**Kick-off: ready-built 3-inch freestyle quadcopter**

We make control boards and small fittings for people who build their own model aircraft. Many newcomers want to fly freestyle through video goggles but can't build yet. For them we need a small FPV quadcopter that flies out of the box and later takes the spares that every hobby shop sells. We plan 20,000 a year. It is a cheap product, and price decides the sale.

**Flight**
- Four 3-inch propellers, each lifting 2 N at full throttle on 11.1 V.
- At most 100 g without its battery; inside a 200 mm square with propellers on.
- It carries the customer's own 2S or 3S pack (up to 45 g, 30 mm wide, 18 mm high, XT30 plug) and holds it in a 10 g turn.

**Hard use**
- Flown outdoors in dry weather, and crashed daily. A 40 N knock, up or down at any motor or head-on at the nose, must leave no lasting damage.
- Whatever carries a motor must be replaceable on its own.
- People unplug packs by the leads. A 20 N pull must not reach a solder joint.

**Use**
- The pilot sets the camera anywhere from level to 35° up with a common hand tool.
- Set-up from a computer by USB-C, without dismantling.
- Lights that show it to bystanders at dusk.
- 5.8 GHz analog video, 2.4 GHz radio control.

**Stock spares it must accept**
- Motors with four M2 threads on a 9 mm circle.
- Control boards with M2 holes on a 25.5 mm square.
- Video transmitters with M2 holes on a 20 mm square.

Besides our board assembly lines we have, in house or at regular suppliers, machining, turning, die casting, plastic and rubber moulding, press work, sheet cutting, extrusion, printing, plating and coating.

The designer's answer:

**What the loads come to**

I allow 82 g for the craft and 45 g for the pack: 127 g, or 1.25 N. Hovering asks 0.31 N of each rotor, and full throttle gives 8 N, 6.4 times the weight. The 10 g turn presses the pack down with 0.045 × 98 = 4.4 N; I use 4.5 N. The 40 N knock at a motor is twenty times the thrust there, so it sizes the frame.

**How far apart the motors stand**

A 3-inch propeller sweeps a 38 mm radius. The body needs about 22 mm of width for camera and posts.

| Motor diagonal | Result |
|---|---|
| 120 mm | Discs reach to 4.4 mm from the centreline; the posts stand at 9 mm. Blades hit the body. |
| **142 mm** | Discs stop 12.2 mm from the centreline; 176 mm overall. |
| 175 mm | Fills the 200 mm square. The free arm grows from 55.5 to 72 mm and keeps 46% of its stiffness. |

At 142 mm the blade tips pass the top plate's tail by 2.5 mm and its nose by 3 mm. The pack lies 25.4 mm above the ground, over the blades.

**Four single arms**

A one-piece cross saves screws, but one bent corner scraps it. I use four arms, clamped by two screws each between a lower plate and a small clamp plate. The weakest free section is 5.5 × 3 mm (8.25 mm³), 51 mm from the motor.

| Arm, same shape | Knock it bears | Mass | Verdict |
|---|---|---|---|
| Phenolic laminate | 130 MPa × 8.25 / 51 = 21 N | 2.2 g | breaks |
| Carbon laminate | enough | 2.4 g | 80,000 routed outlines a year in the dearest sheet |
| **7075-T6** | 470 MPa × 8.25 / 51 = 76 N | 4.4 g | blanked in a die |

Aluminium costs 8 g a craft, which the mass limit allows. Its stiffness is 3 × 71,000 × 12.4 / 55.5³ = 15 N/mm.

The plates see less bending and can be phenolic, though the clamp plate has yet to prove it. It insulates under open boards, and the receiver's ceramic aerial works through it; carbon would screen that aerial.

**The control board turned to a diamond**

Set square, the 25.5 mm pattern puts its screws 18 mm out on the diagonals, straight through the arms. Turned by 45°, they fall between the arms, and the lower plate grows two ears for the side pair.

The board is ours: speed controllers below, flight controller above, 1 mm apart on two soldered pin headers. These have five and six pins, so the upper board fits one way only. Silicone grommets are there to keep motor vibration from the gyroscope. The USB-C socket hangs down through the lower plate between the front arms.

**Lift**

- *Need:* 2 N through a 45 cm² disc takes 27 W in theory, about 45 W at 60% efficiency. At 33,000 rpm that is 13 N mm.
- *Motor:* a stock 1104 of 4300 rpm/V gives 2.2 N mm/A, so 6 A does it. Its bridge on the board is rated at 15 A.
- *Propeller:* its 1.49 mm bore is pressed on the 1.5 mm shaft. I estimate a grip of 55 N mm, before creep and tolerances. These must be worked out; if they leave too little, two M2 screws into the bell's threads must hold the hub.
- *Supply:* four motors draw 24 A for seconds; the XT30 takes 30 A in bursts. A 220 µF capacitor damps the rail at plug-in.

**Camera between two cheeks**

A 14 mm camera hangs on two M2 screws that are both pivot and clamp. It turns from 10° down to 40° up; the lower plate has a window for its heel and the top plate a scallop for the lens. The side plates' noses stand at least 1 mm ahead of the lens at every tilt. They hook in front of both frame plates, which take a head-on knock.

**Pack, aerial and wires**

- Two rubber bands hold the pack on a rubber pad, 0.3 mm above the screw heads.
- A soft holder on the rear posts carries the video aerial. The battery leads are tied to its tongue, between the plug and their solder joints.
- Each arm carries a light board that passes the three motor phases along as tracks and feeds two LEDs from them, so these lights need no wires of their own.
- The arm lights face up, hidden by the arms from anyone below, and go dark when the motors stop. So a light strip is taped under the lower plate's tail, with one LED shining out at each of its four edges and two shining down. Two wires bring it 120 mA from the flight board's 5 V. An LED gives 1.5 cd ahead and half of that 60° aside: 0.75 / 50² = 0.0003 lux at 50 m, thirty times the 0.00001 lux at which the eye finds a point of light at dusk.
- The transmitter is screwed under the top plate and has a six-pin plug; the receiver is taped there and has a four-pin one, so the plugs can't be swapped. Both leads have slack for the plate to lift 20 mm.

**Materials and processes**

| Piece | Material | Process and what it asks |
|---|---|---|
| Arm (4) | 7075-T6, 3 mm | blanked; M2 holes drilled; tumbled, black anodised |
| Lower, clamp, top and side plates | phenolic laminate, 1.5 mm | routed without a die; inside corners round or relieved |
| Battery pad | EPDM | compression moulded |
| Battery band (2) | natural rubber | compression moulded, parted at one rim |
| Aerial holder | TPU | injection moulded; 1° draft, no slide |
| Light boards (4), light strip, speed controller and flight boards | FR4 | etched, reflowed on our lines |

Motors, propellers, camera, transmitter, receiver, aerial, nylon posts, grommets, sleeves, leads and fasteners are bought.

**Assembly and repair**

1. Press eight nuts into the lower plate.
2. Fit light board, motor and sleeves to each arm; clamp the arms.
3. Screw on the posts, then the control board, with battery leads and capacitor already soldered to it; tape the light strip under the tail, its wires led up through the middle slot; solder the other wires.
4. Drop in the camera between its cheeks; slide on the aerial holder and tie the leads.
5. Plug in and screw down the loaded top plate. Press on the propellers last.

An arm comes out sideways after two screws and three solder joints. Changing the front band means taking off the top plate and transmitter.

**Check against the brief**

| Target | Verdict |
|---|---|
| 2 N a propeller | to be tested; the power balance agrees |
| 100 g | met: about 82 g |
| 200 mm square | met: 176 mm |
| Pack in a 10 g turn | top plate met: 73 N mm / 3.9 mm³ = 19 MPa of 130; a 30 × 18 mm pack stretches the bands to 97 / 42 = 2.3 times their length, which rubber bears; their grip to be tested |
| 40 N at a motor | arm met: 76 N, and 470 × 7.65 / 59 = 61 N at its outer screw hole; joint not shown (see weak spots), to be tested with daily knocks too |
| 40 N at the nose | to be tested |
| Replaceable motor carrier | met, with a soldering iron and new shrink sleeves |
| 20 N on the leads | to be tested: how far the soft tongue gives, and the grip of the tie |
| Camera, level to 35° | met: −10° to 40°, with a cross-head screwdriver |
| USB-C | met, from below |
| Lights | partly met: the strip gives 0.0003 lux at 50 m and stays lit when the motors stop, but it shows all round only from 13° below the craft: at 50 m, that is 50 × tan 13° = 11.5 m above the eye |
| 5.8 GHz video, 2.4 GHz radio | met with bought units; range to be tested |
| Stock spares | met: all three hole patterns |
| Dry weather | met; the open boards won't bear rain |
| 20,000 a year, cheap | not costed; piece prices are needed before release |

Weak spots:
- At 40 N the arm's moment puts 2,220 N mm / 4.5 mm = 490 N into the clamp plate. If the outer screw passes it all, the net section sees 67 MPa and the hole's edge 490 / (2 × 1.5) = 163 MPa, both close to what phenolic bears. The clamp plate must get thicker or be cut from glass-epoxy, unless a sum of how the two screws share the load clears it.
- An arm with about 9 g at its end rings near 200 Hz, and hovering turns the rotors at about 215 Hz. Balanced propellers and the grommets only soften that. The arm's section must change until the two lie apart, or the shake that reaches the gyroscope be worked out.
- There is no fuse or switch. The radio disarms the motors, and unplugging is the hard stop. Neither cuts a short circuit in flight: whether the plus lead gets a fuse must be settled before release.
- Ahead and at the sides, the arms, clamp plate and screw heads can hide the light strip from anyone less than 13° below the craft. Until lights that shine out above the arms join it, a craft flying low at dusk can go unseen.

design.py (build123d, millimetres) builds the pieces and their assembly, and ends with product, the parts list, where each made piece names the folder of its shop programs. Its other words: bodies: what moves as one, the first standing still; joins: how the copies of a body hold; joints: a tree, each at 0 in the pose drawn; holds_by: the pair that keeps a setting, or hand, or load; stops: copies that meet at the end of a range; cables: drawn only; order: each copy with the way it comes from, and how far; show: about six seconds of the product at work; in_place: wound, tied or threaded where it sits; carries: the load of its use; yearly: how many are made in a year; spec: the ratings, loads, sizes and flows of such a product; drives: what moves each axis; tools: tool points with their payload; balances: it walks, flies, swims or balances. Part 1 of 2:

FILE: design.py
"""Three-inch FPV freestyle quadcopter. The nose points to -x, its left side to -y."""
import math

from build123d import *


# ---- Layout
MOTOR_R = 71  # half the diagonal of the square X
ARM_ANGLES = (45, 135, -45, -135)  # rotors 1 to 4: rear right, front right, rear left, front left
PROP_ANGLES = (-81, -68, 97, -58)
CLOCKWISE, ANTICLOCKWISE = (0, 3), (1, 2)
PLATE_T, ARM_T, POST_L = 1.5, 3, 15
M2, M2_PITCH, M2_CLEAR = 2, 0.4, 2.1
HEAD_D, HEAD_H = 3.5, 1.3  # JIS B1111 M2 pan head
NUT_AF, NUT_H, THIN_NUT_H = 4, 1.6, 1.2  # ISO 4032 and ISO 4035 M2
PAD_T = HEAD_H + 0.3  # the pack lies on the rubber, clear of the screw heads
Z_CLAMP = HEAD_H  # it stands on the heads of the arm screws
Z_ARM = Z_CLAMP + PLATE_T
Z_LOWER = Z_ARM + ARM_T
Z_DECK = Z_LOWER + PLATE_T
Z_TOP = Z_DECK + POST_L
Z_PAD = Z_TOP + PLATE_T

ARM_W, ROOT_W, MOTOR_PAD_W = 5.5, 7.2, 13.6
ARM_HOLES = (5.5, 12)  # two screws in each root
ARM_OUTLINE = [(0.2, 0, 0.5), (0.2 + ROOT_W / 2, ROOT_W / 2, 0.5), (15.5, ROOT_W / 2, 8), (19.5, ARM_W / 2, 8), (63.8, ARM_W / 2, 1.5),
               (67.2, MOTOR_PAD_W / 2, 2.5), (83.2, MOTOR_PAD_W / 2, 1.4), (75.4, 0, 1.5)]
MOTOR_PCD, MOTOR_RELIEF_D = 9, 4.5  # motor foot: 4 x M2 on a 9 mm circle, relief for the shaft's clip
CLAMP_W, CLAMP_R, CLAMP_FILLET = 7, 15.5, 8  # wide webs carry the arms' moment across the centre
FRONT_POST, REAR_POST = (-25, 9), (39.5, 9)
POSTS = [(x, side * y) for x, y in (FRONT_POST, REAR_POST) for side in (1, -1)]
NOSE_X, NOTCH_X, NOTCH_R = -41.8, -38.5, 12  # front corners of both plates; the round notch that clears the lens
BEVEL_R, BEVEL = 6, 1.2  # scallop under the top plate's notch, where the raised lens stops
SIDE_Y = 8  # inner face of the camera side plates
TAB_X, TAB_L, TAB_LEAD = -34, 6.2, 0.3  # the tabs' corners wedge in the round ends of their slots
TAB_SLOT_L, TAB_SLOT_W = 7, 1.6
SIDE_NIP = 0.15  # the side plates' shoulders stand higher than the posts, so that the top screws clamp them
TOP_OUTLINE = [(NOSE_X, 0, 0), (NOSE_X, 10.1, 1), (-18.3, 13.1, 4), (-10, 8.6, 25), (8, 7.8, 60), (22, 7.8, 50), (43.2, 11.9, 2.3), (40.8, 6.8, 1.5), (37.3, 4, 2), (37.3, 0, 0)]
WINDOW_X, WINDOW_L, WINDOW_W, WINDOW_R = -31.3, 6.2, 10.6, 1.6
SLOT_W, SLOT_Y = 1.7, 4.7
TOP_SLOTS = [(-22, 4, 0), (12, 35, 0), *[(a, b, side * SLOT_Y) for a, b in ((-18.5, 1), (17.5, 35)) for side in (1, -1)]]  # from, to, y
VTX_X, VTX_PITCH, VTX_EAR_R = -9, 20, 2.6  # video transmitter: the 20 x 20 stack pattern
VTX_HOLES = [(VTX_X + i * VTX_PITCH / 2, j * VTX_PITCH / 2) for i in (-1, 1) for j in (1, -1)]
STACK_R = 25.5 / math.sqrt(2)  # control board: the 25.5 x 25.5 pattern, turned by 45 degrees
STACK_ANGLES = (0, 90, 180, 270)
LOWER_OUTLINE = [(NOSE_X, 0, 0), (NOSE_X, 10.1, 1), (-20, 12.3, 20), (-10, 11.6, 5), (0, 22, 3.5), (11.2, 10.6, 6), (41.7, 11.1, 2.1), (41.7, 6.6, 1.8), (39.4, 4.6, 2), (39.4, 0, 0)]
LOWER_SLOT_W = 2.2
LOWER_SLOTS = [(21.5, 37.5, 0), (19, 37.5, SLOT_Y), (19, 37.5, -SLOT_Y)]
TILT_WINDOW = (-33.1, 10, 12.6)  # x, length, width: the camera's heel dips into it
LOWER_NOTCH_X = -40
USB_X, USB_WINDOW = -11.6, (4.6, 10.4)  # the USB socket points down through the lower plate
PRESS_NUT_HOLE, PRESS_NUT_D, PRESS_NUT_H = 3.2, 4.5, 0.8  # they take the arm screws
PIVOT_X, PIVOT_Z = -35.7, Z_DECK + POST_L / 2
SIDE_NOSE_X, SIDE_HORN_X, SIDE_WAIST_X, SIDE_BACK_X = -45.5, -43, -31, -28.5
SIDE_HOLE_X, SIDE_HOLE_Z, SIDE_HOLE_D = -40.2, 3.7, 4.2
RELIEF_D = 1.4  # corner reliefs beside tabs and horns

# ---- Battery pad and bands
PAD_OUTLINE = [(-25.2, 0, 2), (-20, 4.8, 3), (-22.7, 9.6, 3), (-19.6, 13.5, 2.8), (-10, 8.3, 25), (8, 7.5, 60), (22, 7.5, 50), (37.4, 10.5, 0.6), (37.2, 7, 3), (36.6, 4, 3), (36.6, 0, 0)]
DIMPLE_D, DIMPLE_H, DIMPLE_PITCH, DIMPLE_ROWS = 0.95, 0.35, 2.3, SLOT_Y / 5
PAD_SCREW_HOLE = 3.7
BAND_W, BAND_T, BAND_XS = 5, 0.8, (-7, 3.8)  # x of their front edges
BAND_LOOP = [(0, 0, 0), (0, 9.3, 0.9), (2.7, 9.3, 1.3), (5, 0, 25)]  # its inside: height over the top plate's underside, y, radius

BELL_D, BELL_Z, RING_H, CAP_Z, SEAT_Z, SEAT_D = 14, 3.3, 6.2, 12.5, 14, 8
RING_BORE, VENT_D, VENT_R, VENT_ANGLE = 13.1, 1.6, 5, -35
FOOT_H, LUG_W, TUBE_D, TUBE_Z = 2.2, 3.1, 5, 9.6
STATOR_D, STATOR_H, STATOR_Z, TEETH, POLES = 11, 4, 5, 9, 12
YOKE_D, TOOTH_W, SHOE_T = 6.2, 1, 0.5
MAGNET_T, MAGNET_H, MAGNET_ARC = 0.9, 4.4, 26
SHAFT_D, SHAFT_UP = 1.5, 5
BEARING_D, BEARING_H, BEARING_ZS = 4, 2, (1.2, TUBE_Z - 2)  # 681X-ZZ, 1.5 x 4 x 2; balls and shields are one with the outer ring
WASHER_T, CLIP_T, CLIP_BORE = 0.3, 0.3, 1.2
CLIP_Z = BEARING_ZS[0] - WASHER_T - CLIP_T

# ---- Stock propeller 3016, T-mount hub: a push fit all round on the 1.5 mm shaft, two M2 holes 5 mm apart
HUB_D, HUB_H, HUB_BORE, HUB_HOLE_D, HUB_HOLE_PITCH, HUB_DRAFT = 9.8, 5.5, 1.49, 2, 5, 0.6  # 12 MPa on the shaft holds 55 N mm, four times the motor's torque
HUB_LEAD = 0.3  # lead-in for the shaft
BLADES, BLADE_EDGE, BLADE_CAMBER = 3, 0.2, 0.04
BLADE = [  # radius, y of leading and trailing edge, their heights, greatest thickness; the root flares into the hub
    (3, 3.3, -3.6, 4.6, 0.5, 2.7), (5, 3, -3.35, 4.75, 0.5, 1.8), (7, 3.1, -3.5, 4.8, 0.5, 1.35), (11, 3.5, -4.15, 4.8, 0.65, 1.15), (15, 3.7, -4.4, 4.75, 1.1, 1),
    (19, 3.7, -4.15, 4.65, 1.7, 0.85), (23, 3.55, -3.6, 4.55, 2.25, 0.75), (27, 3.25, -3.05, 4.4, 2.7, 0.65), (31, 2.75, -2.6, 4.25, 3, 0.55),
    (34, 2.25, -2.35, 4.15, 3.2, 0.5), (36, 1.8, -2.25, 4.05, 3.3, 0.45), (37.3, 1.2, -2.15, 3.95, 3.35, 0.4), (38, 0.2, -1.7, 3.75, 3.4, 0.35)]
AEROFOIL = ((0, 0), (0.15, 0.33), (0.3, 0.61), (0.5, 0.88), (0.7, 1), (0.85, 0.88), (0.95, 0.53), (1, 0))  # share of the chord from the trailing edge, of the thickness

# ---- Boards
LIGHT_FROM, LIGHT_L, LIGHT_W, LIGHT_T = 22, 34, 5, 0.8  # light board along the arm
LIGHT_PAD_IN, PHASE_PITCH, LED_RS = 2.8, 1.5, (40.3, 44.8)
STRIP_X, STRIP_W, STRIP_L, STRIP_T = 32.5, 6, 20, 0.8  # light strip across the tail, under the lower plate
SIDE_LED, DOWN_LED, DOWN_LED_Y = (1.2, 3.8, 0.6), (2.8, 3.5, 0.7), 5
ESC_T, FC_T, Z_ESC = 1.2, 0.8, 10
BOARD_GAP = 1
Z_ESC_BACK = Z_ESC + ESC_T
Z_FC = Z_ESC_BACK + BOARD_GAP
ESC_QUARTER = [(19.5, 2.3, 0.5), (17.6, 3.9, 1), (15.4, 3.9, 1), (11.1, 8.3, 1), (11.1, 11.4, 0.5), (7.1, 15.4, 0.5), (3.9, 15.4, 1), (3.9, 17.6, 1), (2.3, 19.5, 0.5)]
GROMMET_D, GROMMET_NECK, GROMMET_H, GROMMET_MOUTH = 4.5, 3, 5.5, 2
Z_GROMMET = Z_DECK + THIN_NUT_H  # on the nuts that lock the board's screws to the plate
PHASE_PADS = ((9.7, 11), (8.2, 12.5), (6.7, 14))  # in each quarter of the speed controller board
PHASE_BEND = 15.2  # radius at which the phase wires turn down
BATTERY_PAD = (12.4, 4.2)  # plus at +y, minus at -y
FC_OUTLINE = [(-15.3, 0, 0), (-15.3, 4.2, 0.6), (-7, 12.4, 0.6), (5.8, 12.4, 0.6), (10.2, 8, 0.6), (10.2, 2, 0.8), (15, 2, 0.6), (15, 0, 0)]
CAMERA_PADS = ((-13.9, -3.8), (-12.6, -5.1), (-11.3, -6.4))  # 5 V, ground, video
VTX_PADS = ((-10, -7.7), (-8.7, -9), (-7.4, -10.3), (-5.8, -11.1))  # video, control, ground, battery
RECEIVER_PADS = ((-12.6, 5.1), (-11.3, 6.4), (-10, 7.7), (-8.7, 9))  # serial out, serial in, 4.5 V, ground
STRIP_PADS = ((13.4, 0.9), (13.4, -0.9))  # 5 V, ground
SOLDER_D, SOLDER_H = 1.3, 1  # the bead in which a wire ends on its pad
CAPACITOR_PAD = (16, 2.8)  # plus at +y, minus at -y
LINK_PITCH, LINK_Y, LINK_PIN, LINK_HOLE, LINK_BAR_W, LINK_OUT = 1, 11.5, 0.3, 0.5, 1.2, 0.5  # two pin headers, soldered through both boards, part and locate them
SUPPLY_SIDE, USB_SIDE = 1, -1  # five pins on the right and six on the left, so that the flight board goes on one way only
LINKS = {SUPPLY_SIDE: ("GND", "M2", "M1", "VBAT", "VBAT"), USB_SIDE: ("VBUS", "USB_N", "USB_P", "GND", "M4", "M3")}
LINK_XS = {side: [(n - (len(nets) - 1) / 2) * LINK_PITCH for n in range(len(nets))] for side, nets in LINKS.items()}
USB_W, USB_T, USB_H, USB_SHELL = 8.94, 3.16, 8.8, 0.3  # USB Type-C receptacle: 8.34 x 2.56 inside
VTX_T, VTX_L, VTX_W, SPACER_D, SPACER_L = 0.8, 25, 20, 4.5, 4
Z_VTX = Z_TOP - SPACER_L - VTX_T
VTX_SOCKET, VTX_SOCKET_D, VTX_SOCKET_H = (1.2, -5), 2.2, 1.8  # U.FL, on the open underside
SH_L, SH_END, SH_H, SH_PITCH, SH_OUT = 4.25, 1.5, 2.9, 1, 1.2  # JST SH socket, side entry: its width beyond the end pins; how far its plug stands out
VTX_PINS, RECEIVER_PINS = 6, 4  # the plug that carries the battery rail is too wide for the receiver; its outer two pins are free
VTX_PLUG = (VTX_X + VTX_L / 2, 0, Z_VTX + VTX_T + SH_H / 2)  # mouth of the socket at the rear edge

# ---- Radio receiver under the top plate, and the battery rail's capacitor on the lower plate
RECEIVER_X, RECEIVER_L, RECEIVER_W, RECEIVER_T, TAPE_T = 18.5, 11, 10, 0.8, 0.5
RECEIVER_PLUG = (RECEIVER_X - 2, RECEIVER_W / 2, Z_TOP - TAPE_T - RECEIVER_T - SH_H / 2)  # mouth of its socket, on the right side
RECEIVER_LOOP_Y, RECEIVER_LOOP_R = 10.5, 2.2  # where its lead turns up and back to the plug
CAPACITOR_D, CAPACITOR_L, CAPACITOR_PITCH, CAPACITOR_LEG_D, CAPACITOR_X = 6.3, 11, 2.5, 0.7, 25.5
CAPACITOR_SINK = CAPACITOR_D / 2 - math.sqrt(CAPACITOR_D ** 2 - LOWER_SLOT_W ** 2) / 2  # it beds in the right slot
Z_CAPACITOR = Z_DECK + CAPACITOR_D / 2 - CAPACITOR_SINK

# ---- Shrink sleeves on the arms: (radius, whether wires lie under it there)
SLEEVE_T, WIRE_D = 0.25, 0.9
ROOT_SLEEVE = ((21, True), (27, True), (29.7, False))
MOTOR_SLEEVE = ((48.5, False), (51, True), (63.2, True))

# ---- Camera, about its pivot; the lens looks toward -x
CAMERA_W, CAMERA_R, CAMERA_FRONT, CAMERA_BACK, SENSOR_T = 14, 2.5, 2.3, 3.5, 0.8
LENS_D, LENS_FRONT, LENS_HEAD, LENS_THREAD, GLASS_D = 9.4, 7.4, 4, 8, 7.4
LOCK_RING_T = 0.6
PLUG_L, PLUG_W, PLUG_H, PLUG_Z = 3.2, 7, 3.2, 3.4
TILT_UP, TILT_DOWN = 40, 10
TIE_AT, TIE_W, TIE_T, TIE_SPAN, TIE_HEAD = (-21.6, -5), 1.8, 0.8, 3.4, 3  # a cable tie holds the camera's lead on the lower plate
SIGNAL_D, LOOP_X = 0.7, 9.5  # thin wires; where the transmitter's harness turns

# ---- Aerial and its holder
HOLDER_H, HOLDER_DRAFT, COLLAR_D, COLLAR_AF = 4.5, 1, 6, 3.8
COLLAR_SLOPE = 20  # degrees by which the outer half of each collar's rim falls away from the rear blades' tips
HOLDER_EAR, HOLDER_EAR_D, HOLDER_EAR_BORE = (44.3, 7.3), 4.6, 2  # for the tubes of a receiver's aerials
AERIAL_X, AERIAL_SLOPE = 48.5, 51  # where its axis leaves the holder's underside, degrees above level
HOLDER_WEB = [(AERIAL_X - 0.3, 2.8), (45.4, 7.8), (41, 10), (40.6, 7.2), (43.8, 3.8)]
BOSS_D, BOSS_L, BOSS_BORE = 8, 5.4, 4.75
SHUT_OFF = 4  # degrees by which the rear wall of the window under the bore leans, where the mould's halves shut on each other
LEAD_TIE_X, TONGUE_W, TONGUE_T = 33, 4.4, 1.5  # the battery leads are tied on a tongue between the posts
TONGUE = [(37.5, 0, 0), (37.5, 4, 1), (40, 6.5, 0), (37.2, 8.6, 0), (34.2, 5, 1), (34.2, TONGUE_W / 2, 0), (31.8, TONGUE_W / 2, 0), (31.8, 3, 0.5), (30.3, 3, 0.5), (30.3, 0, 0)]
AERIAL_D, AERIAL_L, AERIAL_TIP_D, AERIAL_TIP_L, WHIP_D, WHIP_L = 5, 17, 3, 4.5, 0.5, 7
Z_HOLDER = Z_TOP - HOLDER_H
COLLAR_RIMS = [Pos(REAR_POST[0], side * REAR_POST[1], HOLDER_H) * Rot(-side * COLLAR_SLOPE, 0, 0) for side in (1, -1)]
BOSS_END = (AERIAL_X + BOSS_L * math.cos(math.radians(AERIAL_SLOPE)), BOSS_L * math.sin(math.radians(AERIAL_SLOPE)))
BOSS_WINDOW = [(AERIAL_X, 0), (BOSS_END[0] + BOSS_END[1] * math.tan(math.radians(SHUT_OFF)), 0), BOSS_END]

# ---- Battery plug, XT30 male: 10.2 x 5.2, pins 5 mm apart
XT30_W, XT30_T, XT30_L, XT30_PITCH, XT30_PIN_D, XT30_DEPTH, XT30_WALL = 10.2, 5.2, 12.8, 5, 2, 7, 0.6
XT30_AT, XT30_SLOPE, XT30_ROLL = (68.4, 0, 44.1), 45, 29
LEAD_D, CUP_L, LEAD_SLEEVE_D, LEAD_SLEEVE_R, LEAD_SLEEVE_ARC = 2.2, 2.5, 2.9, 24, 21
LEAD_BEND_R, LEAD_RISE = 7.2, 50  # the leads' turn up round the top plate's tail

FLOOR = (Align.CENTER, Align.CENTER, Align.MIN)
HEAD_DOWN = Rot(180, 0, 0)


def rounded(corners):
    """A closed outline with its own radius at each corner."""
    with BuildSketch() as sketch:
        with BuildLine():
            Polyline(*[corner[:2] for corner in corners], close=True)
        make_face()
        for x, y, radius in corners:
            if radius:
                fillet(sketch.vertices().sort_by_distance((x, y, 0))[0], radius)
    face = sketch.face()
    return face if face.normal_at().Z > 0 else -face


def symmetric(half):
    """The outline that a half at +y and its mirror image make."""
    return rounded([c for c in half if c[1] or c[2]] + [(x, -y, r) for x, y, r in reversed(half) if y])


def polar(radius, angle, across=0):
    a = math.radians(angle)
    return radius * math.cos(a) - across * math.sin(a), radius * math.sin(a) + across * math.cos(a)


ARM_SCREWS = [polar(r, a) for a in ARM_ANGLES for r in ARM_HOLES]
STACK_HOLES = [polar(STACK_R, a) for a in STACK_ANGLES]
MOTOR_HOLES = [polar(MOTOR_PCD / 2, a) for a in ARM_ANGLES]
TIE_HOLES = [(TIE_AT[0], TIE_AT[1] + side * TIE_SPAN / 2) for side in (1, -1)]
LINK_HOLES = [(x, side * LINK_Y) for side in LINKS for x in LINK_XS[side]]
PHASE_JOINTS = [(i * x, j * y, Z_ESC_BACK) for i in (1, -1) for j in (1, -1) for x, y in PHASE_PADS]
SIGNAL_JOINTS = [(x, y, Z_FC + FC_T) for x, y in CAMERA_PADS + VTX_PADS + RECEIVER_PADS + STRIP_PADS]
TAB_SLOTS = [(TAB_X, side * (SIDE_Y + PLATE_T / 2)) for side in (1, -1)]


def make_arm():
    with BuildPart() as arm:
        extrude(symmetric(ARM_OUTLINE), ARM_T)
        with Locations(*[(r, 0) for r in ARM_HOLES], *[(MOTOR_R + x, y) for x, y in MOTOR_HOLES]):
            Hole(M2_CLEAR / 2)
        with Locations((MOTOR_R, 0)):
            Hole(MOTOR_RELIEF_D / 2)
    return arm.part


def make_clamp_plate():
    with BuildPart() as plate:
        with BuildSketch() as cross:
            for angle in ARM_ANGLES[:2]:
                SlotOverall(2 * CLAMP_R, CLAMP_W, rotation=angle)
            fillet(cross.vertices().sort_by_distance((0, 0, 0))[:4], CLAMP_FILLET)
        extrude(amount=PLATE_T)
        with Locations(*ARM_SCREWS):
            Hole(M2_CLEAR / 2)
    return plate.part


def make_lower_plate():
    with BuildPart() as plate:
        with BuildSketch():
            add(symmetric(LOWER_OUTLINE))
            with Locations((LOWER_NOTCH_X - NOTCH_R, 0)):
                Circle(NOTCH_R, mode=Mode.SUBTRACT)
            for start, end, y in LOWER_SLOTS:
                with Locations(((start + end) / 2, y)):
                    SlotOverall(end - start, LOWER_SLOT_W, mode=Mode.SUBTRACT)
            with Locations(*TAB_SLOTS):
                SlotOverall(TAB_SLOT_L, TAB_SLOT_W, mode=Mode.SUBTRACT)
            with Locations((TILT_WINDOW[0], 0)):
                RectangleRounded(*TILT_WINDOW[1:], 1, mode=Mode.SUBTRACT)
            with Locations((USB_X, 0)):
                RectangleRounded(*USB_WINDOW, 1, mode=Mode.SUBTRACT)
        extrude(amount=PLATE_T)
        with Locations(*POSTS, *STACK_HOLES, *TIE_HOLES):
            Hole(M2_CLEAR / 2)
        with Locations(*ARM_SCREWS):
            Hole(PRESS_NUT_HOLE / 2)
    return plate.part


def make_top_plate():
    with BuildPart() as plate:
        with BuildSketch() as shape:
            add(symmetric(TOP_OUTLINE))
            ears = VTX_HOLES[2:]
            with Locations(*ears):
                Circle(VTX_EAR_R)
            fillet([v for v in shape.vertices() if any(abs(math.dist((v.X, v.Y), ear) - VTX_EAR_R) < 0.01 and abs(v.Y) < abs(ear[1]) - 1 for ear in ears)], 0.9)
            with Locations((NOTCH_X - NOTCH_R, 0)):
                Circle(NOTCH_R, mode=Mode.SUBTRACT)
            for start, end, y in TOP_SLOTS:
                with Locations(((start + end) / 2, y)):
                    SlotOverall(end - start, SLOT_W, mode=Mode.SUBTRACT)
            with Locations(*TAB_SLOTS):
                SlotOverall(TAB_SLOT_L, TAB_SLOT_W, mode=Mode.SUBTRACT)
            with Locations((WINDOW_X, 0)):
                RectangleRounded(WINDOW_L, WINDOW_W, WINDOW_R, mode=Mode.SUBTRACT)
        extrude(amount=PLATE_T)
        with Locations(*POSTS, *VTX_HOLES):
            Hole(M2_CLEAR / 2)
        with Locations((NOTCH_X - BEVEL_R, 0)):
            Cone(BEVEL_R + BEVEL, BEVEL_R - 0.1, BEVEL + 0.1, align=FLOOR, mode=Mode.SUBTRACT)
    return plate.part


def make_side_plate():
    """Lies flat: x as in the product, y is the height above the camera's pivot."""
    inner, outer, horn = (POST_L + SIDE_NIP) / 2, POST_L / 2 + PLATE_T, NOSE_X - 0.1
    tab_front, tab_back = TAB_X - TAB_L / 2, TAB_X + TAB_L / 2
    with BuildPart() as plate:
        with BuildSketch() as shape:
            with BuildLine():
                Polyline((SIDE_HORN_X, outer), (horn, outer), (horn, inner), (tab_front, inner), (tab_front, outer), (tab_back, outer), (tab_back, inner), (SIDE_BACK_X, inner))
                mirror(about=Plane.XZ)
                ThreePointArc((SIDE_HORN_X, outer), (SIDE_NOSE_X, 0), (SIDE_HORN_X, -outer))
                ThreePointArc((SIDE_BACK_X, inner), (SIDE_WAIST_X, 0), (SIDE_BACK_X, -inner))
            make_face()
            chamfer([v for v in shape.vertices() if abs(v.Y) > outer - 0.01 and v.X > tab_front - 0.01], TAB_LEAD)
            for x in (horn + RELIEF_D / 2, tab_front - RELIEF_D / 2, tab_back + RELIEF_D / 2):
                with Locations((x, inner), (x, -inner)):
                    Circle(RELIEF_D / 2, mode=Mode.SUBTRACT)
        extrude(amount=PLATE_T, dir=(0, 0, 1))
        with Locations((SIDE_HOLE_X, SIDE_HOLE_Z), (SIDE_HOLE_X, -SIDE_HOLE_Z)):
            Hole(SIDE_HOLE_D / 2)
        with Locations((PIVOT_X, 0)):
            Hole(M2_CLEAR / 2)
    return plate.part


def make_battery_pad():
    with BuildPart() as pad:
        with BuildSketch() as shape:
            add(symmetric(PAD_OUTLINE))
            for start, end, y in TOP_SLOTS:
                with Locations(((start + end) / 2, y)):
                    SlotOverall(end - start, SLOT_W, mode=Mode.SUBTRACT)
            with Locations(*VTX_HOLES[:2]):
                Circle(PAD_SCREW_HOLE / 2, mode=Mode.SUBTRACT)
        extrude(amount=PAD_T)
        face, rims = shape.face(), Compound(shape.edges())
        grid = [(i * DIMPLE_PITCH / 2, j * DIMPLE_ROWS) for i in range(-22, 34) for j in range(-14, 15) if (i + j) % 2]
        clean = [p for p in grid if face.is_inside(p) and not DIMPLE_D / 2 - 0.2 < rims.distance_to(p) < DIMPLE_D / 2 + 0.1]  # none that leaves a sliver at a rim
        with Locations(*[(x, y, PAD_T - DIMPLE_H) for x, y in clean]):
            Cone(DIMPLE_D / 2 - 0.1, DIMPLE_D / 2, DIMPLE_H, align=FLOOR, mode=Mode.SUBTRACT)
    return pad.part


def make_battery_band():
    """Drawn slack, as it lies round the top plate; it stretches over the pack."""
    with BuildPart() as band:
        with BuildSketch():
            loop = symmetric(BAND_LOOP)
            offset(loop, BAND_T)
            add(loop, mode=Mode.SUBTRACT)
        extrude(amount=BAND_W)
    return band.part


def make_aerial_holder():
    """Its underside lies on z = 0."""
    axis = Plane((AERIAL_X, 0, 0), x_dir=(0, 1, 0), z_dir=(math.cos(math.radians(AERIAL_SLOPE)), 0, math.sin(math.radians(AERIAL_SLOPE))))
    collars, ears = ([(x, y), (x, -y)] for x, y in (REAR_POST, HOLDER_EAR))
    lean = HOLDER_H * math.tan(math.radians(HOLDER_DRAFT))
    with BuildPart() as holder:
        with BuildSketch(axis.offset(BOSS_L)):
            Circle(BOSS_D / 2)
        extrude(amount=-2 * BOSS_L)
        split(bisect_by=Plane.XY)
        with BuildSketch():
            Polygon(*HOLDER_WEB, *[(x, -y) for x, y in reversed(HOLDER_WEB)], align=None)
        extrude(amount=HOLDER_H - 0.5, taper=HOLDER_DRAFT)
        with BuildSketch():
            add(symmetric(TONGUE))
        extrude(amount=TONGUE_T, taper=HOLDER_DRAFT)
        with Locations(*collars):
            Cone(COLLAR_D / 2, COLLAR_D / 2 - lean, HOLDER_H, align=FLOOR)
        with Locations(*COLLAR_RIMS):
            Box(COLLAR_D, 2 * COLLAR_D, HOLDER_H, align=FLOOR, mode=Mode.SUBTRACT)
        with Locations(*ears):
            Cone(HOLDER_EAR_D / 2, HOLDER_EAR_D / 2 - lean, HOLDER_H, align=FLOOR)
        with BuildSketch():
            with Locations(*collars):
                RegularPolygon(COLLAR_AF / 2, 6, major_radius=False)
        extrude(amount=HOLDER_H, mode=Mode.SUBTRACT)
        with Locations(*ears):
            Cone(HOLDER_EAR_BORE / 2 + lean, HOLDER_EAR_BORE / 2, HOLDER_H, align=FLOOR, mode=Mode.SUBTRACT)
        with Locations(axis):
            Cylinder(BOSS_BORE / 2, 3 * BOSS_L, mode=Mode.SUBTRACT)
        with BuildSketch(Plane.XZ):  # window under the bore, so that the two mould halves form it without a slide
            Polygon(*BOSS_WINDOW, align=None)
        extrude(amount=BOSS_BORE / 2 + 0.05, both=True, mode=Mode.SUBTRACT)
    return holder.part


def make_light_board():
    with BuildPart() as board:
        with BuildSketch():
            with Locations((LIGHT_FROM + LIGHT_L / 2, 0)):
                RectangleRounded(LIGHT_L, LIGHT_W, 0.5)
        extrude(amount=LIGHT_T)
    return board.part


def make_light_strip():
    """Its LEDs hang from its underside; its two pads lie on top, in the lower plate's middle slot."""
    with BuildPart() as strip:
        with BuildSketch():
            RectangleRounded(STRIP_W, STRIP_L, 0.5)
        extrude(amount=STRIP_T)
    return strip.part


def make_esc_board():
    """Four speed controllers. Its parts stand on +z; it is fitted with them downward."""
    with BuildPart() as board:
        with BuildSketch():
            add(symmetric(ESC_QUARTER + [(-x, y, r) for x, y, r in reversed(ESC_QUARTER)]))
            with PolarLocations(STACK_R, len(STACK_ANGLES)):
                Circle(GROMMET_NECK / 2, mode=Mode.SUBTRACT)
                Rectangle(GROMMET_NECK, GROMMET_MOUTH, align=(Align.MIN, Align.CENTER), mode=Mode.SUBTRACT)
        extrude(amount=ESC_T)
        with Locations(*[(x, -y) for x, y in LINK_HOLES]):  # face down, its two sides change places
            Hole(LINK_HOLE / 2)
    return board.part


def make_flight_board():
    """The flight controller; it stands back to back over the speed controller board, on two pin headers."""
    with BuildPart() as board:
        extrude(symmetric(FC_OUTLINE), FC_T)
        with Locations(*LINK_HOLES):
            Hole(LINK_HOLE / 2)
    return board.part


# ---- Bought: propeller and motor
def camber_point(row, t, hand, above):
    """A point of a blade section, so far above its camber line; t runs from the trailing edge (0) to the leading edge (1)."""
    x, y_lead, y_trail, z_lead, z_trail, _ = row
    z = z_trail + (z_lead - z_trail) * t + 4 * t * (1 - t) * BLADE_CAMBER * (y_lead - y_trail)
    return Vector(x, hand * (y_trail + (y_lead - y_trail) * t), z + above)


def blade_section(row, hand):
    """A cambered aerofoil with a round nose; it runs out to a fine land at each edge."""
    steps = [1 - math.sqrt(1.02 - t) for t, _ in AEROFOIL]
    back, face = (Edge.make_spline([camber_point(row, t, hand, side * (BLADE_EDGE + (row[-1] - BLADE_EDGE) * share) / 2) for t, share in AEROFOIL], parameters=steps) for side in (1, -1))
    return Face(Wire([back, Edge.make_line(back @ 1, face @ 1), face, Edge.make_line(face @ 0, back @ 0)]))


def propeller(hand):
    with BuildPart() as blade:
        loft([blade_section(row, hand) for row in BLADE])
    with BuildPart() as prop:
        with BuildSketch():
            Circle(HUB_D / 2)
        extrude(amount=HUB_H, taper=HUB_DRAFT)
        fillet(prop.edges().group_by(Axis.Z)[-1], 0.3)
        with PolarLocations(0, BLADES):
            add(blade.part)
        Hole(HUB_BORE / 2)
        with GridLocations(HUB_HOLE_PITCH, 0, 2, 1):
            Hole(HUB_HOLE_D / 2)
        Cone(HUB_BORE / 2 + HUB_LEAD / 2, HUB_BORE / 2, HUB_LEAD, align=FLOOR, mode=Mode.SUBTRACT)
    return prop.part


def make_propeller_ccw():
    return propeller(1)


def make_propeller_cw():
    return propeller(-1)


def make_motor_base():
    with BuildPart() as base:
        with BuildSketch() as foot:
            Circle(YOKE_D / 2 + 0.3)
            for angle in ARM_ANGLES[:2]:
                SlotCenterToCenter(MOTOR_PCD, LUG_W, rotation=angle)
        extrude(amount=FOOT_H)
        with Locations((-5.1, 0, 0)):
            Box(4.4, 4.2, LIGHT_T - 0.1, align=FLOOR)  # saddle under the leads
        Cylinder(TUBE_D / 2 + 0.4, STATOR_Z, align=FLOOR)
        Cylinder(TUBE_D / 2, TUBE_Z, align=FLOOR)
        Hole(BEARING_D / 2 - 0.4)
        Cylinder(BEARING_D / 2, BEARING_ZS[0] + BEARING_H, align=FLOOR, mode=Mode.SUBTRACT)
        with Locations((0, 0, BEARING_ZS[1])):
            Cylinder(BEARING_D / 2, BEARING_H, align=FLOOR, mode=Mode.SUBTRACT)
        with Locations(*MOTOR_HOLES):
            Hole(M2 / 2)
    return base.part


def make_motor_stator():
    with BuildPart() as stator:
        with BuildSketch(Plane.XY.offset(STATOR_Z)):
            Circle(STATOR_D / 2)
            Circle(STATOR_D / 2 - SHOE_T, mode=Mode.SUBTRACT)
            with PolarLocations(STATOR_D / 2, TEETH, 180 / TEETH):
                Rectangle(3 * SHOE_T, 0.9, mode=Mode.SUBTRACT)
            with PolarLocations(0, TEETH):
                Rectangle(STATOR_D / 2 - SHOE_T / 2, TOOTH_W, align=(Align.MIN, Align.CENTER))
            Circle(YOKE_D / 2)
            Circle(TUBE_D / 2, mode=Mode.SUBTRACT)
        extrude(amount=STATOR_H)
    return stator.part


def make_motor_winding():
    start, end = YOKE_D / 2 + 0.1, STATOR_D / 2 - SHOE_T - 0.2
    with BuildPart() as coil:
        with BuildSketch(Plane.YZ.offset(start)):
            with Locations((0, STATOR_Z + STATOR_H / 2)):
                RectangleRounded(TOOTH_W + 1.1, STATOR_H + 1.8, 0.9)
                Rectangle(TOOTH_W, STATOR_H, mode=Mode.SUBTRACT)
        extrude(amount=end - start)
    with BuildPart() as winding:
        with PolarLocations(0, TEETH):
            add(coil.part)
        with BuildSketch(Plane.XY.offset(STATOR_Z - 1.2)):  # the links from coil to coil
            Circle(start + 0.9)
            Circle(start + 0.3, mode=Mode.SUBTRACT)
        extrude(amount=0.6)
        with Locations((-4.3, 0, LIGHT_T)):  # the joints of the three leads
            Box(1, 2.2, STATOR_Z - 1 - LIGHT_T, align=FLOOR)
    return winding.part


def ring(outer, inner, height):
    with BuildPart() as part:
        with BuildSketch():
            Circle(outer / 2)
            Circle(inner / 2, mode=Mode.SUBTRACT)
        extrude(amount=height)
    return part.part


def make_bearing_outer():
    return ring(BEARING_D, 2.4, BEARING_H)


def make_bearing_inner():
    return ring(2.3, SHAFT_D, BEARING_H)


def make_motor_washer():
    return ring(2.3, SHAFT_D, WASHER_T)


def make_flux_ring():
    return ring(BELL_D, RING_BORE, RING_H)


def make_motor_clip():
    with BuildPart() as clip:
        with BuildSketch():
            Circle(1.45)
            Circle(CLIP_BORE / 2, mode=Mode.SUBTRACT)
            Rectangle(2, 1, align=(Align.MIN, Align.CENTER), mode=Mode.SUBTRACT)
        extrude(amount=CLIP_T)
    return clip.part


def make_motor_magnet():
    with BuildPart() as magnet:
        with BuildSketch(Plane.XZ):
            with Locations((RING_BORE / 2 - MAGNET_T / 2, STATOR_Z + STATOR_H / 2)):
                Rectangle(MAGNET_T, MAGNET_H)
        revolve(axis=Axis.Z, revolution_arc=MAGNET_ARC)
    return magnet.part


def make_motor_cap():
    rim, roof = BELL_Z + RING_H, CAP_Z - 1
    with BuildPart() as cap:
        with BuildSketch(Plane.XZ):
            Polygon((SHAFT_D / 2, TUBE_Z), (1.15, TUBE_Z), (1.8, roof), (RING_BORE / 2 - 0.5, roof), (RING_BORE / 2 - 0.5, rim - 0.3), (RING_BORE / 2, rim - 0.3), (RING_BORE / 2, rim),
                    (BELL_D / 2, rim), (BELL_D / 2, CAP_Z - 0.6), (BELL_D / 2 - 0.6, CAP_Z), (SEAT_D / 2, SEAT_Z - 0.6), (SEAT_D / 2, SEAT_Z), (SHAFT_D / 2, SEAT_Z), align=None)
        revolve(axis=Axis.Z)
        with PolarLocations(VENT_R, 4, VENT_ANGLE):
            Hole(VENT_D / 2)
        with Locations((0, 0, roof)):
            with GridLocations(HUB_HOLE_PITCH, 0, 2, 1):
                Cylinder(M2 / 2, SEAT_Z - roof, align=FLOOR, mode=Mode.SUBTRACT)
    return cap.part


def make_motor_shaft():
    with BuildPart() as shaft:
        with Locations((0, 0, 0.1)):
            Cylinder(SHAFT_D / 2, SEAT_Z + SHAFT_UP - 0.1, align=FLOOR)
        chamfer(shaft.edges().filter_by(GeomType.CIRCLE), 0.15)
        with BuildSketch(Plane.XY.offset(CLIP_Z)):
            Circle(SHAFT_D)
            Circle(CLIP_BORE / 2, mode=Mode.SUBTRACT)
        extrude(amount=CLIP_T, mode=Mode.SUBTRACT)
    return shaft.part


# ---- Bought: camera, video transmitter, receiver, capacitor, aerial, battery plug
def make_camera_case():
    with BuildPart() as case:
        with BuildSketch(Plane.YZ.offset(-CAMERA_FRONT)):
            RectangleRounded(CAMERA_W, CAMERA_W, CAMERA_R)
        extrude(amount=CAMERA_FRONT + CAMERA_BACK)
        chamfer(case.faces().sort_by(Axis.X)[0].edges(), 1)
        with BuildSketch(Plane.YZ.offset(CAMERA_BACK)):  # room over the sensor
            Circle(LENS_THREAD / 2)
        extrude(amount=-CAMERA_FRONT - CAMERA_BACK, mode=Mode.SUBTRACT)
        for plane in (Plane.XZ, Plane.ZX):
            with BuildSketch(plane.offset(SIDE_Y)):
                Circle(2)
            extrude(amount=-2)
            with BuildSketch(plane.offset(SIDE_Y)):
                Circle(M2 / 2)
            extrude(amount=-3.3, mode=Mode.SUBTRACT)
    return case.part


def make_camera_lens():
    with BuildPart() as lens:
        with BuildSketch():
            Polygon((0, 0), (0, LENS_THREAD / 2), (LENS_HEAD - LENS_FRONT, LENS_THREAD / 2), (LENS_HEAD - LENS_FRONT, LENS_D / 2), (0.3 - LENS_FRONT, LENS_D / 2),
                    (-LENS_FRONT, LENS_D / 2 - 0.3), (-LENS_FRONT, GLASS_D / 2), (0.8 - LENS_FRONT, GLASS_D / 2), (0.8 - LENS_FRONT, 0), align=None)
        revolve(axis=Axis.X)
        with BuildSketch(Plane.YZ.offset(-LENS_FRONT)):  # seam of the ring that retains the glass
            Circle(GLASS_D / 2 + 0.45)
            Circle(GLASS_D / 2 + 0.3, mode=Mode.SUBTRACT)
        extrude(amount=0.15, mode=Mode.SUBTRACT)
        with BuildSketch(Plane.YZ.offset(-CAMERA_FRONT)):  # the ring that locks the focus
            Circle(LENS_D / 2)
        extrude(amount=-LOCK_RING_T)
    return lens.part


def make_camera_glass():
    with BuildPart() as glass:
        with BuildSketch():
            with BuildLine():
                Polyline((-LENS_FRONT - 0.2, 0), (0.8 - LENS_FRONT, 0), (0.8 - LENS_FRONT, GLASS_D / 2), (0.4 - LENS_FRONT, GLASS_D / 2))
                TangentArc((-LENS_FRONT - 0.2, 0), (0.4 - LENS_FRONT, GLASS_D / 2), tangent=(0, 1))
            make_face()
        revolve(axis=Axis.X)
    return glass.part


def make_camera_board():
    """The sensor board with its three-pin socket."""
    with BuildPart() as board:
        with BuildSketch(Plane.YZ.offset(CAMERA_BACK)):
            RectangleRounded(CAMERA_W - 0.6, CAMERA_W - 0.6, CAMERA_R)
        extrude(amount=SENSOR_T)
        with BuildSketch(Plane.YZ.offset(CAMERA_BACK)):
            Rectangle(5, 5)
        extrude(amount=-0.7)
        with BuildSketch(Plane.YZ.offset(CAMERA_BACK + SENSOR_T)):
            with Locations((0, PLUG_Z)):
                Rectangle(PLUG_W, PLUG_H)
        extrude(amount=PLUG_L)
        with Locations((CAMERA_BACK + SENSOR_T + PLUG_L / 2, 0, PLUG_Z + PLUG_H / 2)):  # latch window, and the seam beside it
            with Locations((-0.3, 1.2)):
                Box(1.2, 1.2, 1, mode=Mode.SUBTRACT)
            with Locations((0, -1.3)):
                Box(PLUG_L, 0.2, 0.6, mode=Mode.SUBTRACT)
    return board.part


def make_usb_socket():
    """Upright USB-C socket; it hangs between the front arms."""
    with BuildPart() as socket:
        with BuildSketch():
            SlotOverall(USB_W, USB_T, rotation=90)
        extrude(amount=USB_H)
        with BuildSketch(Plane.XY.offset(USB_H)):
            SlotOverall(USB_W - 2 * USB_SHELL, USB_T - 2 * USB_SHELL, rotation=90)
        extrude(amount=-6.2, mode=Mode.SUBTRACT)
        Box(0.7, 6.69, USB_H - 1.5, align=FLOOR)  # tongue
    return socket.part


def header_bar(pins):
    """The bar between the two boards."""
    with BuildPart() as bar:
        with BuildSketch():
            Rectangle(pins * LINK_PITCH, LINK_BAR_W)
            with GridLocations(LINK_PITCH, 0, pins, 1):
                Rectangle(LINK_PIN, LINK_PIN, mode=Mode.SUBTRACT)
        extrude(amount=BOARD_GAP)
    return bar.part


def make_supply_header():
    return header_bar(len(LINKS[SUPPLY_SIDE]))


def make_board_header():
    return header_bar(len(LINKS[USB_SIDE]))


def make_header_pin():
    with BuildPart() as pin:
        Box(LINK_PIN, LINK_PIN, ESC_T + BOARD_GAP + FC_T + 2 * LINK_OUT, align=FLOOR)
    return pin.part


def make_solder_joint():
    with BuildPart() as joint:
        Cylinder(SOLDER_D / 2, SOLDER_H, align=FLOOR)
        fillet(joint.edges().group_by(Axis.Z)[-1], SOLDER_D / 2 - 0.05)
    return joint.part


def make_side_led():
    """Hangs from z = 0 and shines toward +x."""
    with BuildPart() as led:
        Box(*SIDE_LED, align=(Align.MAX, Align.CENTER, Align.MAX))
    return led.part


def make_down_led():
    """Hangs from z = 0 and shines down."""
    with BuildPart() as led:
        Box(*DOWN_LED, align=(Align.CENTER, Align.CENTER, Align.MAX))
    return led.part


def sh_socket(pins):
    """A socket with its plug in it. The middle of its mouth is the origin, and the wires leave toward +x."""
    width = (pins - 1) * SH_PITCH + 2 * SH_END
    with BuildPart() as socket:
        Box(SH_L, width, SH_H, align=(Align.MAX, Align.CENTER, Align.CENTER))
        Box(SH_OUT, width - 1, SH_H - 0.9, align=(Align.MIN, Align.CENTER, Align.CENTER))
    return socket.part


def make_receiver():
    """Hangs on its foam tape from z = 0."""
    with BuildPart() as receiver:
        with BuildSketch():
            with Locations((RECEIVER_X, 0)):
                RectangleRounded(RECEIVER_L, RECEIVER_W, 0.5)
        extrude(amount=-TAPE_T - RECEIVER_T)
        with Locations(Pos(RECEIVER_X, 0, -TAPE_T - RECEIVER_T) * HEAD_DOWN):
            with Locations((3, 0)):
                Box(4, 4, 0.9, align=FLOOR)  # radio chip
            with Locations((-3, 2.5)):
                Box(3.5, 3.5, 3, align=FLOOR)  # ceramic aerial
        with Locations(Pos(RECEIVER_PLUG) * Pos(0, 0, -Z_TOP) * Rot(0, 0, 90)):
            add(sh_socket(RECEIVER_PINS))
    return receiver.part


def make_capacitor():
    """A radial can with a rolled groove behind its bung; its legs leave at z = 0."""
    with BuildPart() as can:
        Cylinder(CAPACITOR_D / 2, CAPACITOR_L, align=FLOOR)
        fillet(can.edges().filter_by(GeomType.CIRCLE), 0.4)
        with Locations((0, 0, 1.8)):
            Torus(CAPACITOR_D / 2 + 0.3, 0.6, mode=Mode.SUBTRACT)
    return can.part


def make_vtx_board():
    with BuildPart() as board:
        with BuildSketch() as shape:
            with Locations((VTX_X, 0)):
                Rectangle(VTX_L, VTX_W + 1)
            with Locations(*VTX_HOLES):
                Circle(3)
            with Locations(*VTX_HOLES):
                Circle(1.1, mode=Mode.SUBTRACT)
        extrude(amount=VTX_T)
        with Locations((0, 0, VTX_T)):  # coil, regulator, and the channel button, which is pressed from the side
            with Locations((-18.5, 3)):
                Box(3, 3, 1.6, align=FLOOR)
            with Locations((-18.5, -3)):
                Box(2.9, 1.6, 1.1, align=FLOOR)
            with Locations((VTX_X - 2, VTX_W / 2 - 0.5)):
                Box(3, 2, 1.4, align=FLOOR)
        with Locations((*VTX_SOCKET, -VTX_SOCKET_H)):
            Cylinder(VTX_SOCKET_D / 2, VTX_SOCKET_H, align=FLOOR)
        with Locations(Pos(VTX_PLUG) * Pos(0, 0, -Z_VTX)):
            add(sh_socket(VTX_PINS))
    return board.part


def make_vtx_shield():
    with BuildPart() as shield:
        with BuildSketch(Plane.XY.offset(VTX_T)):
            with Locations((VTX_X, 0)):
                RectangleRounded(13, 13, 0.6)
        extrude(amount=1.8)
        offset(amount=-0.2, openings=shield.faces().sort_by(Axis.Z)[0])
    return shield.part


def make_aerial():
    """Sleeve dipole for 5.8 GHz in shrink tube."""
    with BuildPart() as aerial:
        with BuildSketch(Plane.XZ):
            Polygon((0, 0), (AERIAL_D / 2 - 0.6, 0), (AERIAL_D / 2, 1), (AERIAL_D / 2, AERIAL_L - 0.6), (AERIAL_TIP_D / 2, AERIAL_L + 1),
                    (AERIAL_TIP_D / 2, AERIAL_L + AERIAL_TIP_L), (0, AERIAL_L + AERIAL_TIP_L), align=None)
        revolve(axis=Axis.Z)
    return aerial.part


def make_aerial_whip():
    with BuildPart() as whip:
        with Locations((0, 0, AERIAL_L + AERIAL_TIP_L)):
            Cylinder(WHIP_D / 2, WHIP_L, align=FLOOR)
    return whip.part


def xt30_section(wall):
    w, t = XT30_W / 2 - wall, XT30_T / 2 - wall
    return symmetric([(-w, 0, 0), (-w, t, 0.3), (w - 1.4, t, 0.3), (w, t - 1.4, 0.3), (w, 0, 0)])


def make_xt30_housing():
    with BuildPart() as housing:
        extrude(xt30_section(0), XT30_L)
        extrude(Plane.XY.offset(XT30_L) * xt30_section(XT30_WALL), -XT30_DEPTH, mode=Mode.SUBTRACT)
        with GridLocations(XT30_PITCH, 0, 2, 1):
            Hole(LEAD_D / 2)
        with Locations((0, 0, 1.9)):  # finger grips
            with GridLocations(0, XT30_T, 1, 2):
                Box(XT30_W - 3.2, 0.6, 2.6, mode=Mode.SUBTRACT)
        with Locations((0, 0, 3.8)):  # the groove ahead of them
            with GridLocations(0, XT30_T, 1, 2):
                Box(XT30_W - 3.2, 0.6, 0.4, mode=Mode.SUBTRACT)
    return housing.part


def make_xt30_pin():
    with BuildPart() as pin:
        with Locations((0, 0, -CUP_L)):
            Cylinder(XT30_PIN_D / 2, CUP_L + XT30_L - 1.5, align=FLOOR)
            fillet(pin.edges().group_by(Axis.Z)[-1], 0.6)
            Cylinder(LEAD_D / 2, CUP_L + XT30_L - XT30_DEPTH, align=FLOOR)
    return pin.part


def make_lead_sleeve():
    """Shrink tube over a solder cup; it follows the wire, which curves toward -y."""
    with BuildPart() as sleeve:
        with BuildSketch():
            Circle(LEAD_SLEEVE_D / 2)
            Circle(LEAD_D / 2, mode=Mode.SUBTRACT)
        extrude(amount=-CUP_L)
        revolve(sleeve.faces().sort_by(Axis.Z)[0], Axis((0, -LEAD_SLEEVE_R, -CUP_L), (-1, 0, 0)), LEAD_SLEEVE_ARC)
    return sleeve.part


# ---- Bought: sleeves, posts and fasteners
def sleeve_section(r, wires, wall):
    """Across the arm, whose underside is z = 0: round arm and light board, and the three wires where they lie on it."""
    top = ARM_T + LIGHT_T + (WIRE_D + 0.1) * wires
    half = [(ARM_W / 2 + wall, -wall), (ARM_W / 2 + wall, ARM_T + wall / 4), (LIGHT_W / 2 + wall, ARM_T + LIGHT_T + wall / 2 - 0.01), (LIGHT_W / 2 - 0.6 + wall / 2, top + wall)]
    return Face(Wire.make_polygon([(r, y, z) for y, z in half] + [(r, -y, z) for y, z in reversed(half)]))


def sleeve(stations):
    with BuildPart() as part:
        loft([sleeve_section(r, wires, SLEEVE_T) for r, wires in stations], ruled=True)
        loft([sleeve_section(r, wires, 0) for r, wires in stations], ruled=True, mode=Mode.SUBTRACT)
    return part.part


def make_root_sleeve():
    return sleeve(ROOT_SLEEVE)


def make_motor_sleeve():
    return sleeve(MOTOR_SLEEVE)


def make_screw(length):
    with BuildPart() as screw:
        Cylinder(HEAD_D / 2, HEAD_H, align=FLOOR)
        fillet(screw.edges().group_by(Axis.Z)[-1], 0.7)
        with Locations((0, 0, -length)):
            Cylinder(M2 / 2, length, align=FLOOR)
        chamfer(screw.edges().group_by(Axis.Z)[0], 0.2)
        for plane in (Plane.XZ, Plane.YZ):  # cross recess
            with BuildSketch(plane):
                Polygon((-1.1, HEAD_H), (-0.4, 0.3), (0.4, 0.3), (1.1, HEAD_H), align=None)
            extrude(amount=0.25, both=True, mode=Mode.SUBTRACT)
    return screw.part


def hexagon(height):
    with BuildPart() as part:
        with BuildSketch():
            RegularPolygon(NUT_AF / 2, 6, major_radius=False)
        extrude(amount=height)
        with BuildSketch(Plane.XZ):
            Polygon((M2 / 2, 0), (NUT_AF / 2 - 0.05, 0), (NUT_AF / 2 + 0.4, 0.26), (NUT_AF / 2 + 0.4, height - 0.26), (NUT_AF / 2 - 0.05, height), (M2 / 2, height), align=None)
        revolve(axis=Axis.Z, mode=Mode.INTERSECT)
    return part.part


def make_post():
    return hexagon(POST_L)


def make_nut():
    return hexagon(NUT_H)


def make_thin_nut():
    return hexagon(THIN_NUT_H)


def make_press_nut():
    with BuildPart() as nut:
        Cylinder(PRESS_NUT_D / 2, PRESS_NUT_H, align=FLOOR)
        with Locations((0, 0, 0.2 - PLATE_T)):
            Cylinder(PRESS_NUT_HOLE / 2 + 0.03, PLATE_T - 0.2, align=FLOOR)  # knurled shank
        chamfer(nut.edges().group_by(Axis.Z)[0], 0.2)
        Hole(M2 / 2)
    return nut.part


def make_spacer():
    return ring(SPACER_D, M2, SPACER_L)


def cable_tie(width, height):
    """Drawn tight round a bundle of this width and height and cut off; its head lies under the bundle, whose underside is z = 0."""
    with BuildPart() as tie:
        with BuildSketch(Plane.YZ):
            with Locations((0, height / 2)):
                RectangleRounded(width + 2 * TIE_T, height + 2 * TIE_T, TIE_T + 0.1)
                RectangleRounded(width, height, 0.1, mode=Mode.SUBTRACT)
        extrude(amount=TIE_W / 2, both=True)
        with Locations((0, 0, -TIE_HEAD)):
            Box(TIE_HEAD, TIE_HEAD, TIE_HEAD, align=FLOOR)
    return tie.part


def make_cable_tie():
    return cable_tie(TIE_SPAN - TIE_T, PLATE_T + SIGNAL_D - 0.1)

def make_lead_tie():
    return cable_tie(TONGUE_W, TONGUE_T + LEAD_D - 0.2)


def make_grommet():
    with BuildPart() as grommet:
        Cylinder(GROMMET_D / 2, GROMMET_H, align=FLOOR)
        fillet(grommet.edges().filter_by(GeomType.CIRCLE), 0.5)
        with BuildSketch(Plane.XY.offset(Z_ESC - Z_GROMMET)):
            Circle(GROMMET_D)
            Circle(GROMMET_NECK / 2, mode=Mode.SUBTRACT)
        extrude(amount=ESC_T, mode=Mode.SUBTRACT)
        Hole(M2 / 2)
        Cone(M2 / 2 + 0.4, M2 / 2, 0.4, align=FLOOR, mode=Mode.SUBTRACT)  # lead-in for the screw
    return grommet.part


# ---- Places
ARMS = [Rot(0, 0, angle) for angle in ARM_ANGLES]
MOTORS = [arm * Pos(MOTOR_R, 0, Z_LOWER) for arm in ARMS]
ROTORS = [Pos(motor.position) * Rot(0, 0, angle) for motor, angle in zip(MOTORS, PROP_ANGLES)]
CAMERA = Pos(PIVOT_X, 0, PIVOT_Z)
STRIP = Pos(STRIP_X, 0, Z_LOWER - STRIP_T)
SIDE_LEDS = [STRIP * Rot(0, 0, angle) * Pos(reach / 2, 0, 0) for angle, reach in ((0, STRIP_W), (90, STRIP_L), (180, STRIP_W), (270, STRIP_L))]
DOWN_LEDS = [STRIP * Pos(0, side * DOWN_LED_Y, 0) for side in (1, -1)]
AERIAL = Pos(AERIAL_X, 0, Z_HOLDER) * Rot(0, 90 - AERIAL_SLOPE, 0)
XT30 = Pos(XT30_AT) * Rot(0, 90 - XT30_SLOPE, 0) * Rot(0, 0, XT30_ROLL - 90)
XT30_PINS = [XT30 * Pos(side * XT30_PITCH / 2, 0, 0) * Rot(0, 0, -XT30_ROLL) for side in (-1, 1)]  # plus, minus

if __name__ == "__main__":
    arm, side_plate, band, light_board = make_arm(), make_side_plate(), make_battery_band(), make_light_board()
    prop_cw, prop_ccw = make_propeller_cw(), make_propeller_ccw()
    base, stator, winding, cap, flux_ring = make_motor_base(), make_motor_stator(), make_motor_winding(), make_motor_cap(), make_flux_ring()
    magnet, shaft, washer, clip = make_motor_magnet(), make_motor_shaft(), make_motor_washer(), make_motor_clip()
    bearing_outer, bearing_inner, root_sleeve, motor_sleeve = make_bearing_outer(), make_bearing_inner(), make_root_sleeve(), make_motor_sleeve()
    post, nut, press_nut, spacer, grommet = make_post(), make_nut(), make_press_nut(), make_spacer(), make_grommet()
    xt30_pin, lead_sleeve, thin_nut = make_xt30_pin(), make_lead_sleeve(), make_thin_nut()
    header_pin, solder_joint = make_header_pin(), make_solder_joint()
    side_led, down_led = make_side_led(), make_down_led()
    screw = {length: make_screw(length) for length in (4, 5, 6, 7, 8, 10)}
    assembly = Compound(children=[
        Pos(0, 0, Z_LOWER) * make_lower_plate(),  # Lower plate-1
        *[place * Pos(0, 0, Z_ARM) * arm for place in ARMS],  # Arm
        Pos(0, 0, Z_CLAMP) * make_clamp_plate(),  # Clamp plate-1
        Pos(0, 0, Z_TOP) * make_top_plate(),  # Top plate-1
        *[Pos(0, y + PLATE_T / 2, PIVOT_Z) * Rot(90, 0, 0) * side_plate for x, y in TAB_SLOTS],  # Side plate
        Pos(0, 0, Z_PAD) * make_battery_pad(),  # Battery pad-1
        *[Pos(x + BAND_W, 0, Z_TOP) * Rot(0, -90, 0) * band for x in BAND_XS],  # Battery band
        Pos(0, 0, Z_HOLDER) * make_aerial_holder(),  # Aerial holder-1
        *[ROTORS[k] * Pos(0, 0, SEAT_Z) * prop_cw for k in CLOCKWISE],  # Propeller CW
        *[ROTORS[k] * Pos(0, 0, SEAT_Z) * prop_ccw for k in ANTICLOCKWISE],  # Propeller CCW
        *[place * Pos(0, 0, Z_LOWER) * light_board for place in ARMS],  # Light board
        STRIP * make_light_strip(),  # Light strip-1
        *[place * side_led for place in SIDE_LEDS],  # Side LED
        *[place * down_led for place in DOWN_LEDS],  # Down LED
        Pos(0, 0, Z_ESC_BACK) * HEAD_DOWN * make_esc_board(),  # ESC board-1
        Pos(0, 0, Z_FC) * make_flight_board(),  # Flight board-1
        Pos(USB_X, 0, Z_ESC) * HEAD_DOWN * make_usb_socket(),  # USB socket-1
        Pos(0, SUPPLY_SIDE * LINK_Y, Z_ESC_BACK) * make_supply_header(),  # Supply header-1
        *[Pos(x, SUPPLY_SIDE * LINK_Y, Z_ESC - LINK_OUT) * header_pin for x in LINK_XS[SUPPLY_SIDE]],  # Supply header pin
        Pos(0, USB_SIDE * LINK_Y, Z_ESC_BACK) * make_board_header(),  # Board header-1
        *[Pos(x, USB_SIDE * LINK_Y, Z_ESC - LINK_OUT) * header_pin for x in LINK_XS[USB_SIDE]],  # Header pin
        *[Pos(at) * solder_joint for at in PHASE_JOINTS + SIGNAL_JOINTS],  # Solder joint
        Pos(CAPACITOR_X, SLOT_Y, Z_CAPACITOR) * Rot(0, 90, 0) * make_capacitor(),  # Capacitor-1
        Pos(0, 0, Z_TOP) * make_receiver(),  # Receiver-1
        *[place * base for place in MOTORS],  # Motor base
        *[place * stator for place in MOTORS],  # Motor stator
        *[place * winding for place in MOTORS],  # Motor winding
        *[place * Pos(0, 0, z) * bearing_outer for place in MOTORS for z in BEARING_ZS],  # Motor bearing outer ring
        *[place * Pos(0, 0, z) * bearing_inner for place in ROTORS for z in BEARING_ZS],  # Motor bearing inner ring
        *[place * shaft for place in ROTORS],  # Motor shaft
        *[place * cap for place in ROTORS],  # Motor bell cap
        *[place * Pos(0, 0, BELL_Z) * flux_ring for place in ROTORS],  # Motor flux ring
        *[place * Rot(0, 0, k * 360 / POLES) * magnet for place in ROTORS for k in range(POLES)],  # Motor magnet
        *[place * Pos(0, 0, CLIP_Z + CLIP_T) * washer for place in ROTORS],  # Motor washer
        *[place * Pos(0, 0, CLIP_Z) * clip for place in ROTORS],  # Motor clip
        CAMERA * make_camera_case(),  # Camera case-1
        CAMERA * make_camera_lens(),  # Camera lens-1
        CAMERA * make_camera_glass(),  # Camera glass-1
        CAMERA * make_camera_board(),  # Camera sensor board-1
        Pos(0, 0, Z_VTX) * make_vtx_board(),  # Video transmitter-1
        Pos(0, 0, Z_VTX) * make_vtx_shield(),  # Transmitter shield-1
        AERIAL * make_aerial(),  # Aerial-1
        AERIAL * make_aerial_whip(),  # Aerial whip-1
        XT30 * make_xt30_housing(),  # XT30 plug-1
        *[place * xt30_pin for place in XT30_PINS],  # XT30 pin
        *[place * lead_sleeve for place in XT30_PINS],  # Lead sleeve
        *[place * Pos(0, 0, Z_ARM) * root_sleeve for place in ARMS],  # Root sleeve
        *[place * Pos(0, 0, Z_ARM) * motor_sleeve for place in ARMS],  # Motor sleeve
        Pos(*TIE_AT, Z_LOWER) * make_cable_tie(),  # Cable tie-1
        Pos(LEAD_TIE_X, 0, Z_HOLDER) * make_lead_tie(),  # Lead tie-1
        *[Pos(x, y, Z_DECK) * post for x, y in POSTS],  # Post
        *[Pos(x, y, Z_GROMMET) * grommet for x, y in STACK_HOLES],  # Grommet
        *[Pos(x, y, Z_VTX + VTX_T) * spacer for x, y in VTX_HOLES],  # Spacer
        *[Pos(x, y, Z_DECK) * press_nut for x, y in ARM_SCREWS],  # Press nut
        *[Pos(x, y, Z_DECK) * thin_nut for x, y in STACK_HOLES],  # Lock nut
        *[Pos(x, y, Z_GROMMET + GROMMET_H) * nut for x, y in STACK_HOLES],  # Board nut
        *[Pos(x, y, Z_VTX - NUT_H) * nut for x, y in VTX_HOLES],  # Transmitter nut
        *[Pos(x, y, Z_CLAMP) * HEAD_DOWN * screw[7] for x, y in ARM_SCREWS],  # Arm screw
        *[place * Pos(x, y, -ARM_T) * HEAD_DOWN * screw[5] for place in MOTORS for x, y in MOTOR_HOLES],  # Motor screw
        *[Pos(x, y, Z_LOWER) * HEAD_DOWN * screw[6] for x, y in POSTS],  # Post screw
        *[Pos(x, y, Z_PAD) * screw[6] for x, y in POSTS],  # Post screw
        *[Pos(x, y, Z_LOWER) * HEAD_DOWN * screw[10] for x, y in STACK_HOLES],  # Board screw
        *[Pos(x, y, Z_PAD) * screw[8] for x, y in VTX_HOLES],  # Transmitter screw
        *[CAMERA * Pos(0, side * (SIDE_Y + PLATE_T), 0) * Rot(-90 * side, 0, 0) * screw[4] for side in (1, -1)],  # Camera screw
    ])


# ---- The product
def copies(name, count, first=1):
    return [f"{name}-{k}" for k in range(first, first + count)]


def thread(male, start, end):
    return {"male": male, "d": M2, "pitch": M2_PITCH, "from": list(start), "to": list(end)}


def bought_screw(length, coat=""):
    return {"bought": f"pan head screw JIS B1111 M2x{length}, cross recess{coat}", "material": "steel", "finish": "blackened steel", "threads": [thread(True, (0, 0, 0), (0, 0, -length))]}


def headings(points):
    """The way at each point, from the one before to the one after."""
    points = [Vector(p) for p in points]
    return [((b - p).normalized() if b != p else Vector()) + ((p - a).normalized() if a != p else Vector()) for a, p, b in zip(points[:1] + points, points, points[1:] + points[-1:])]
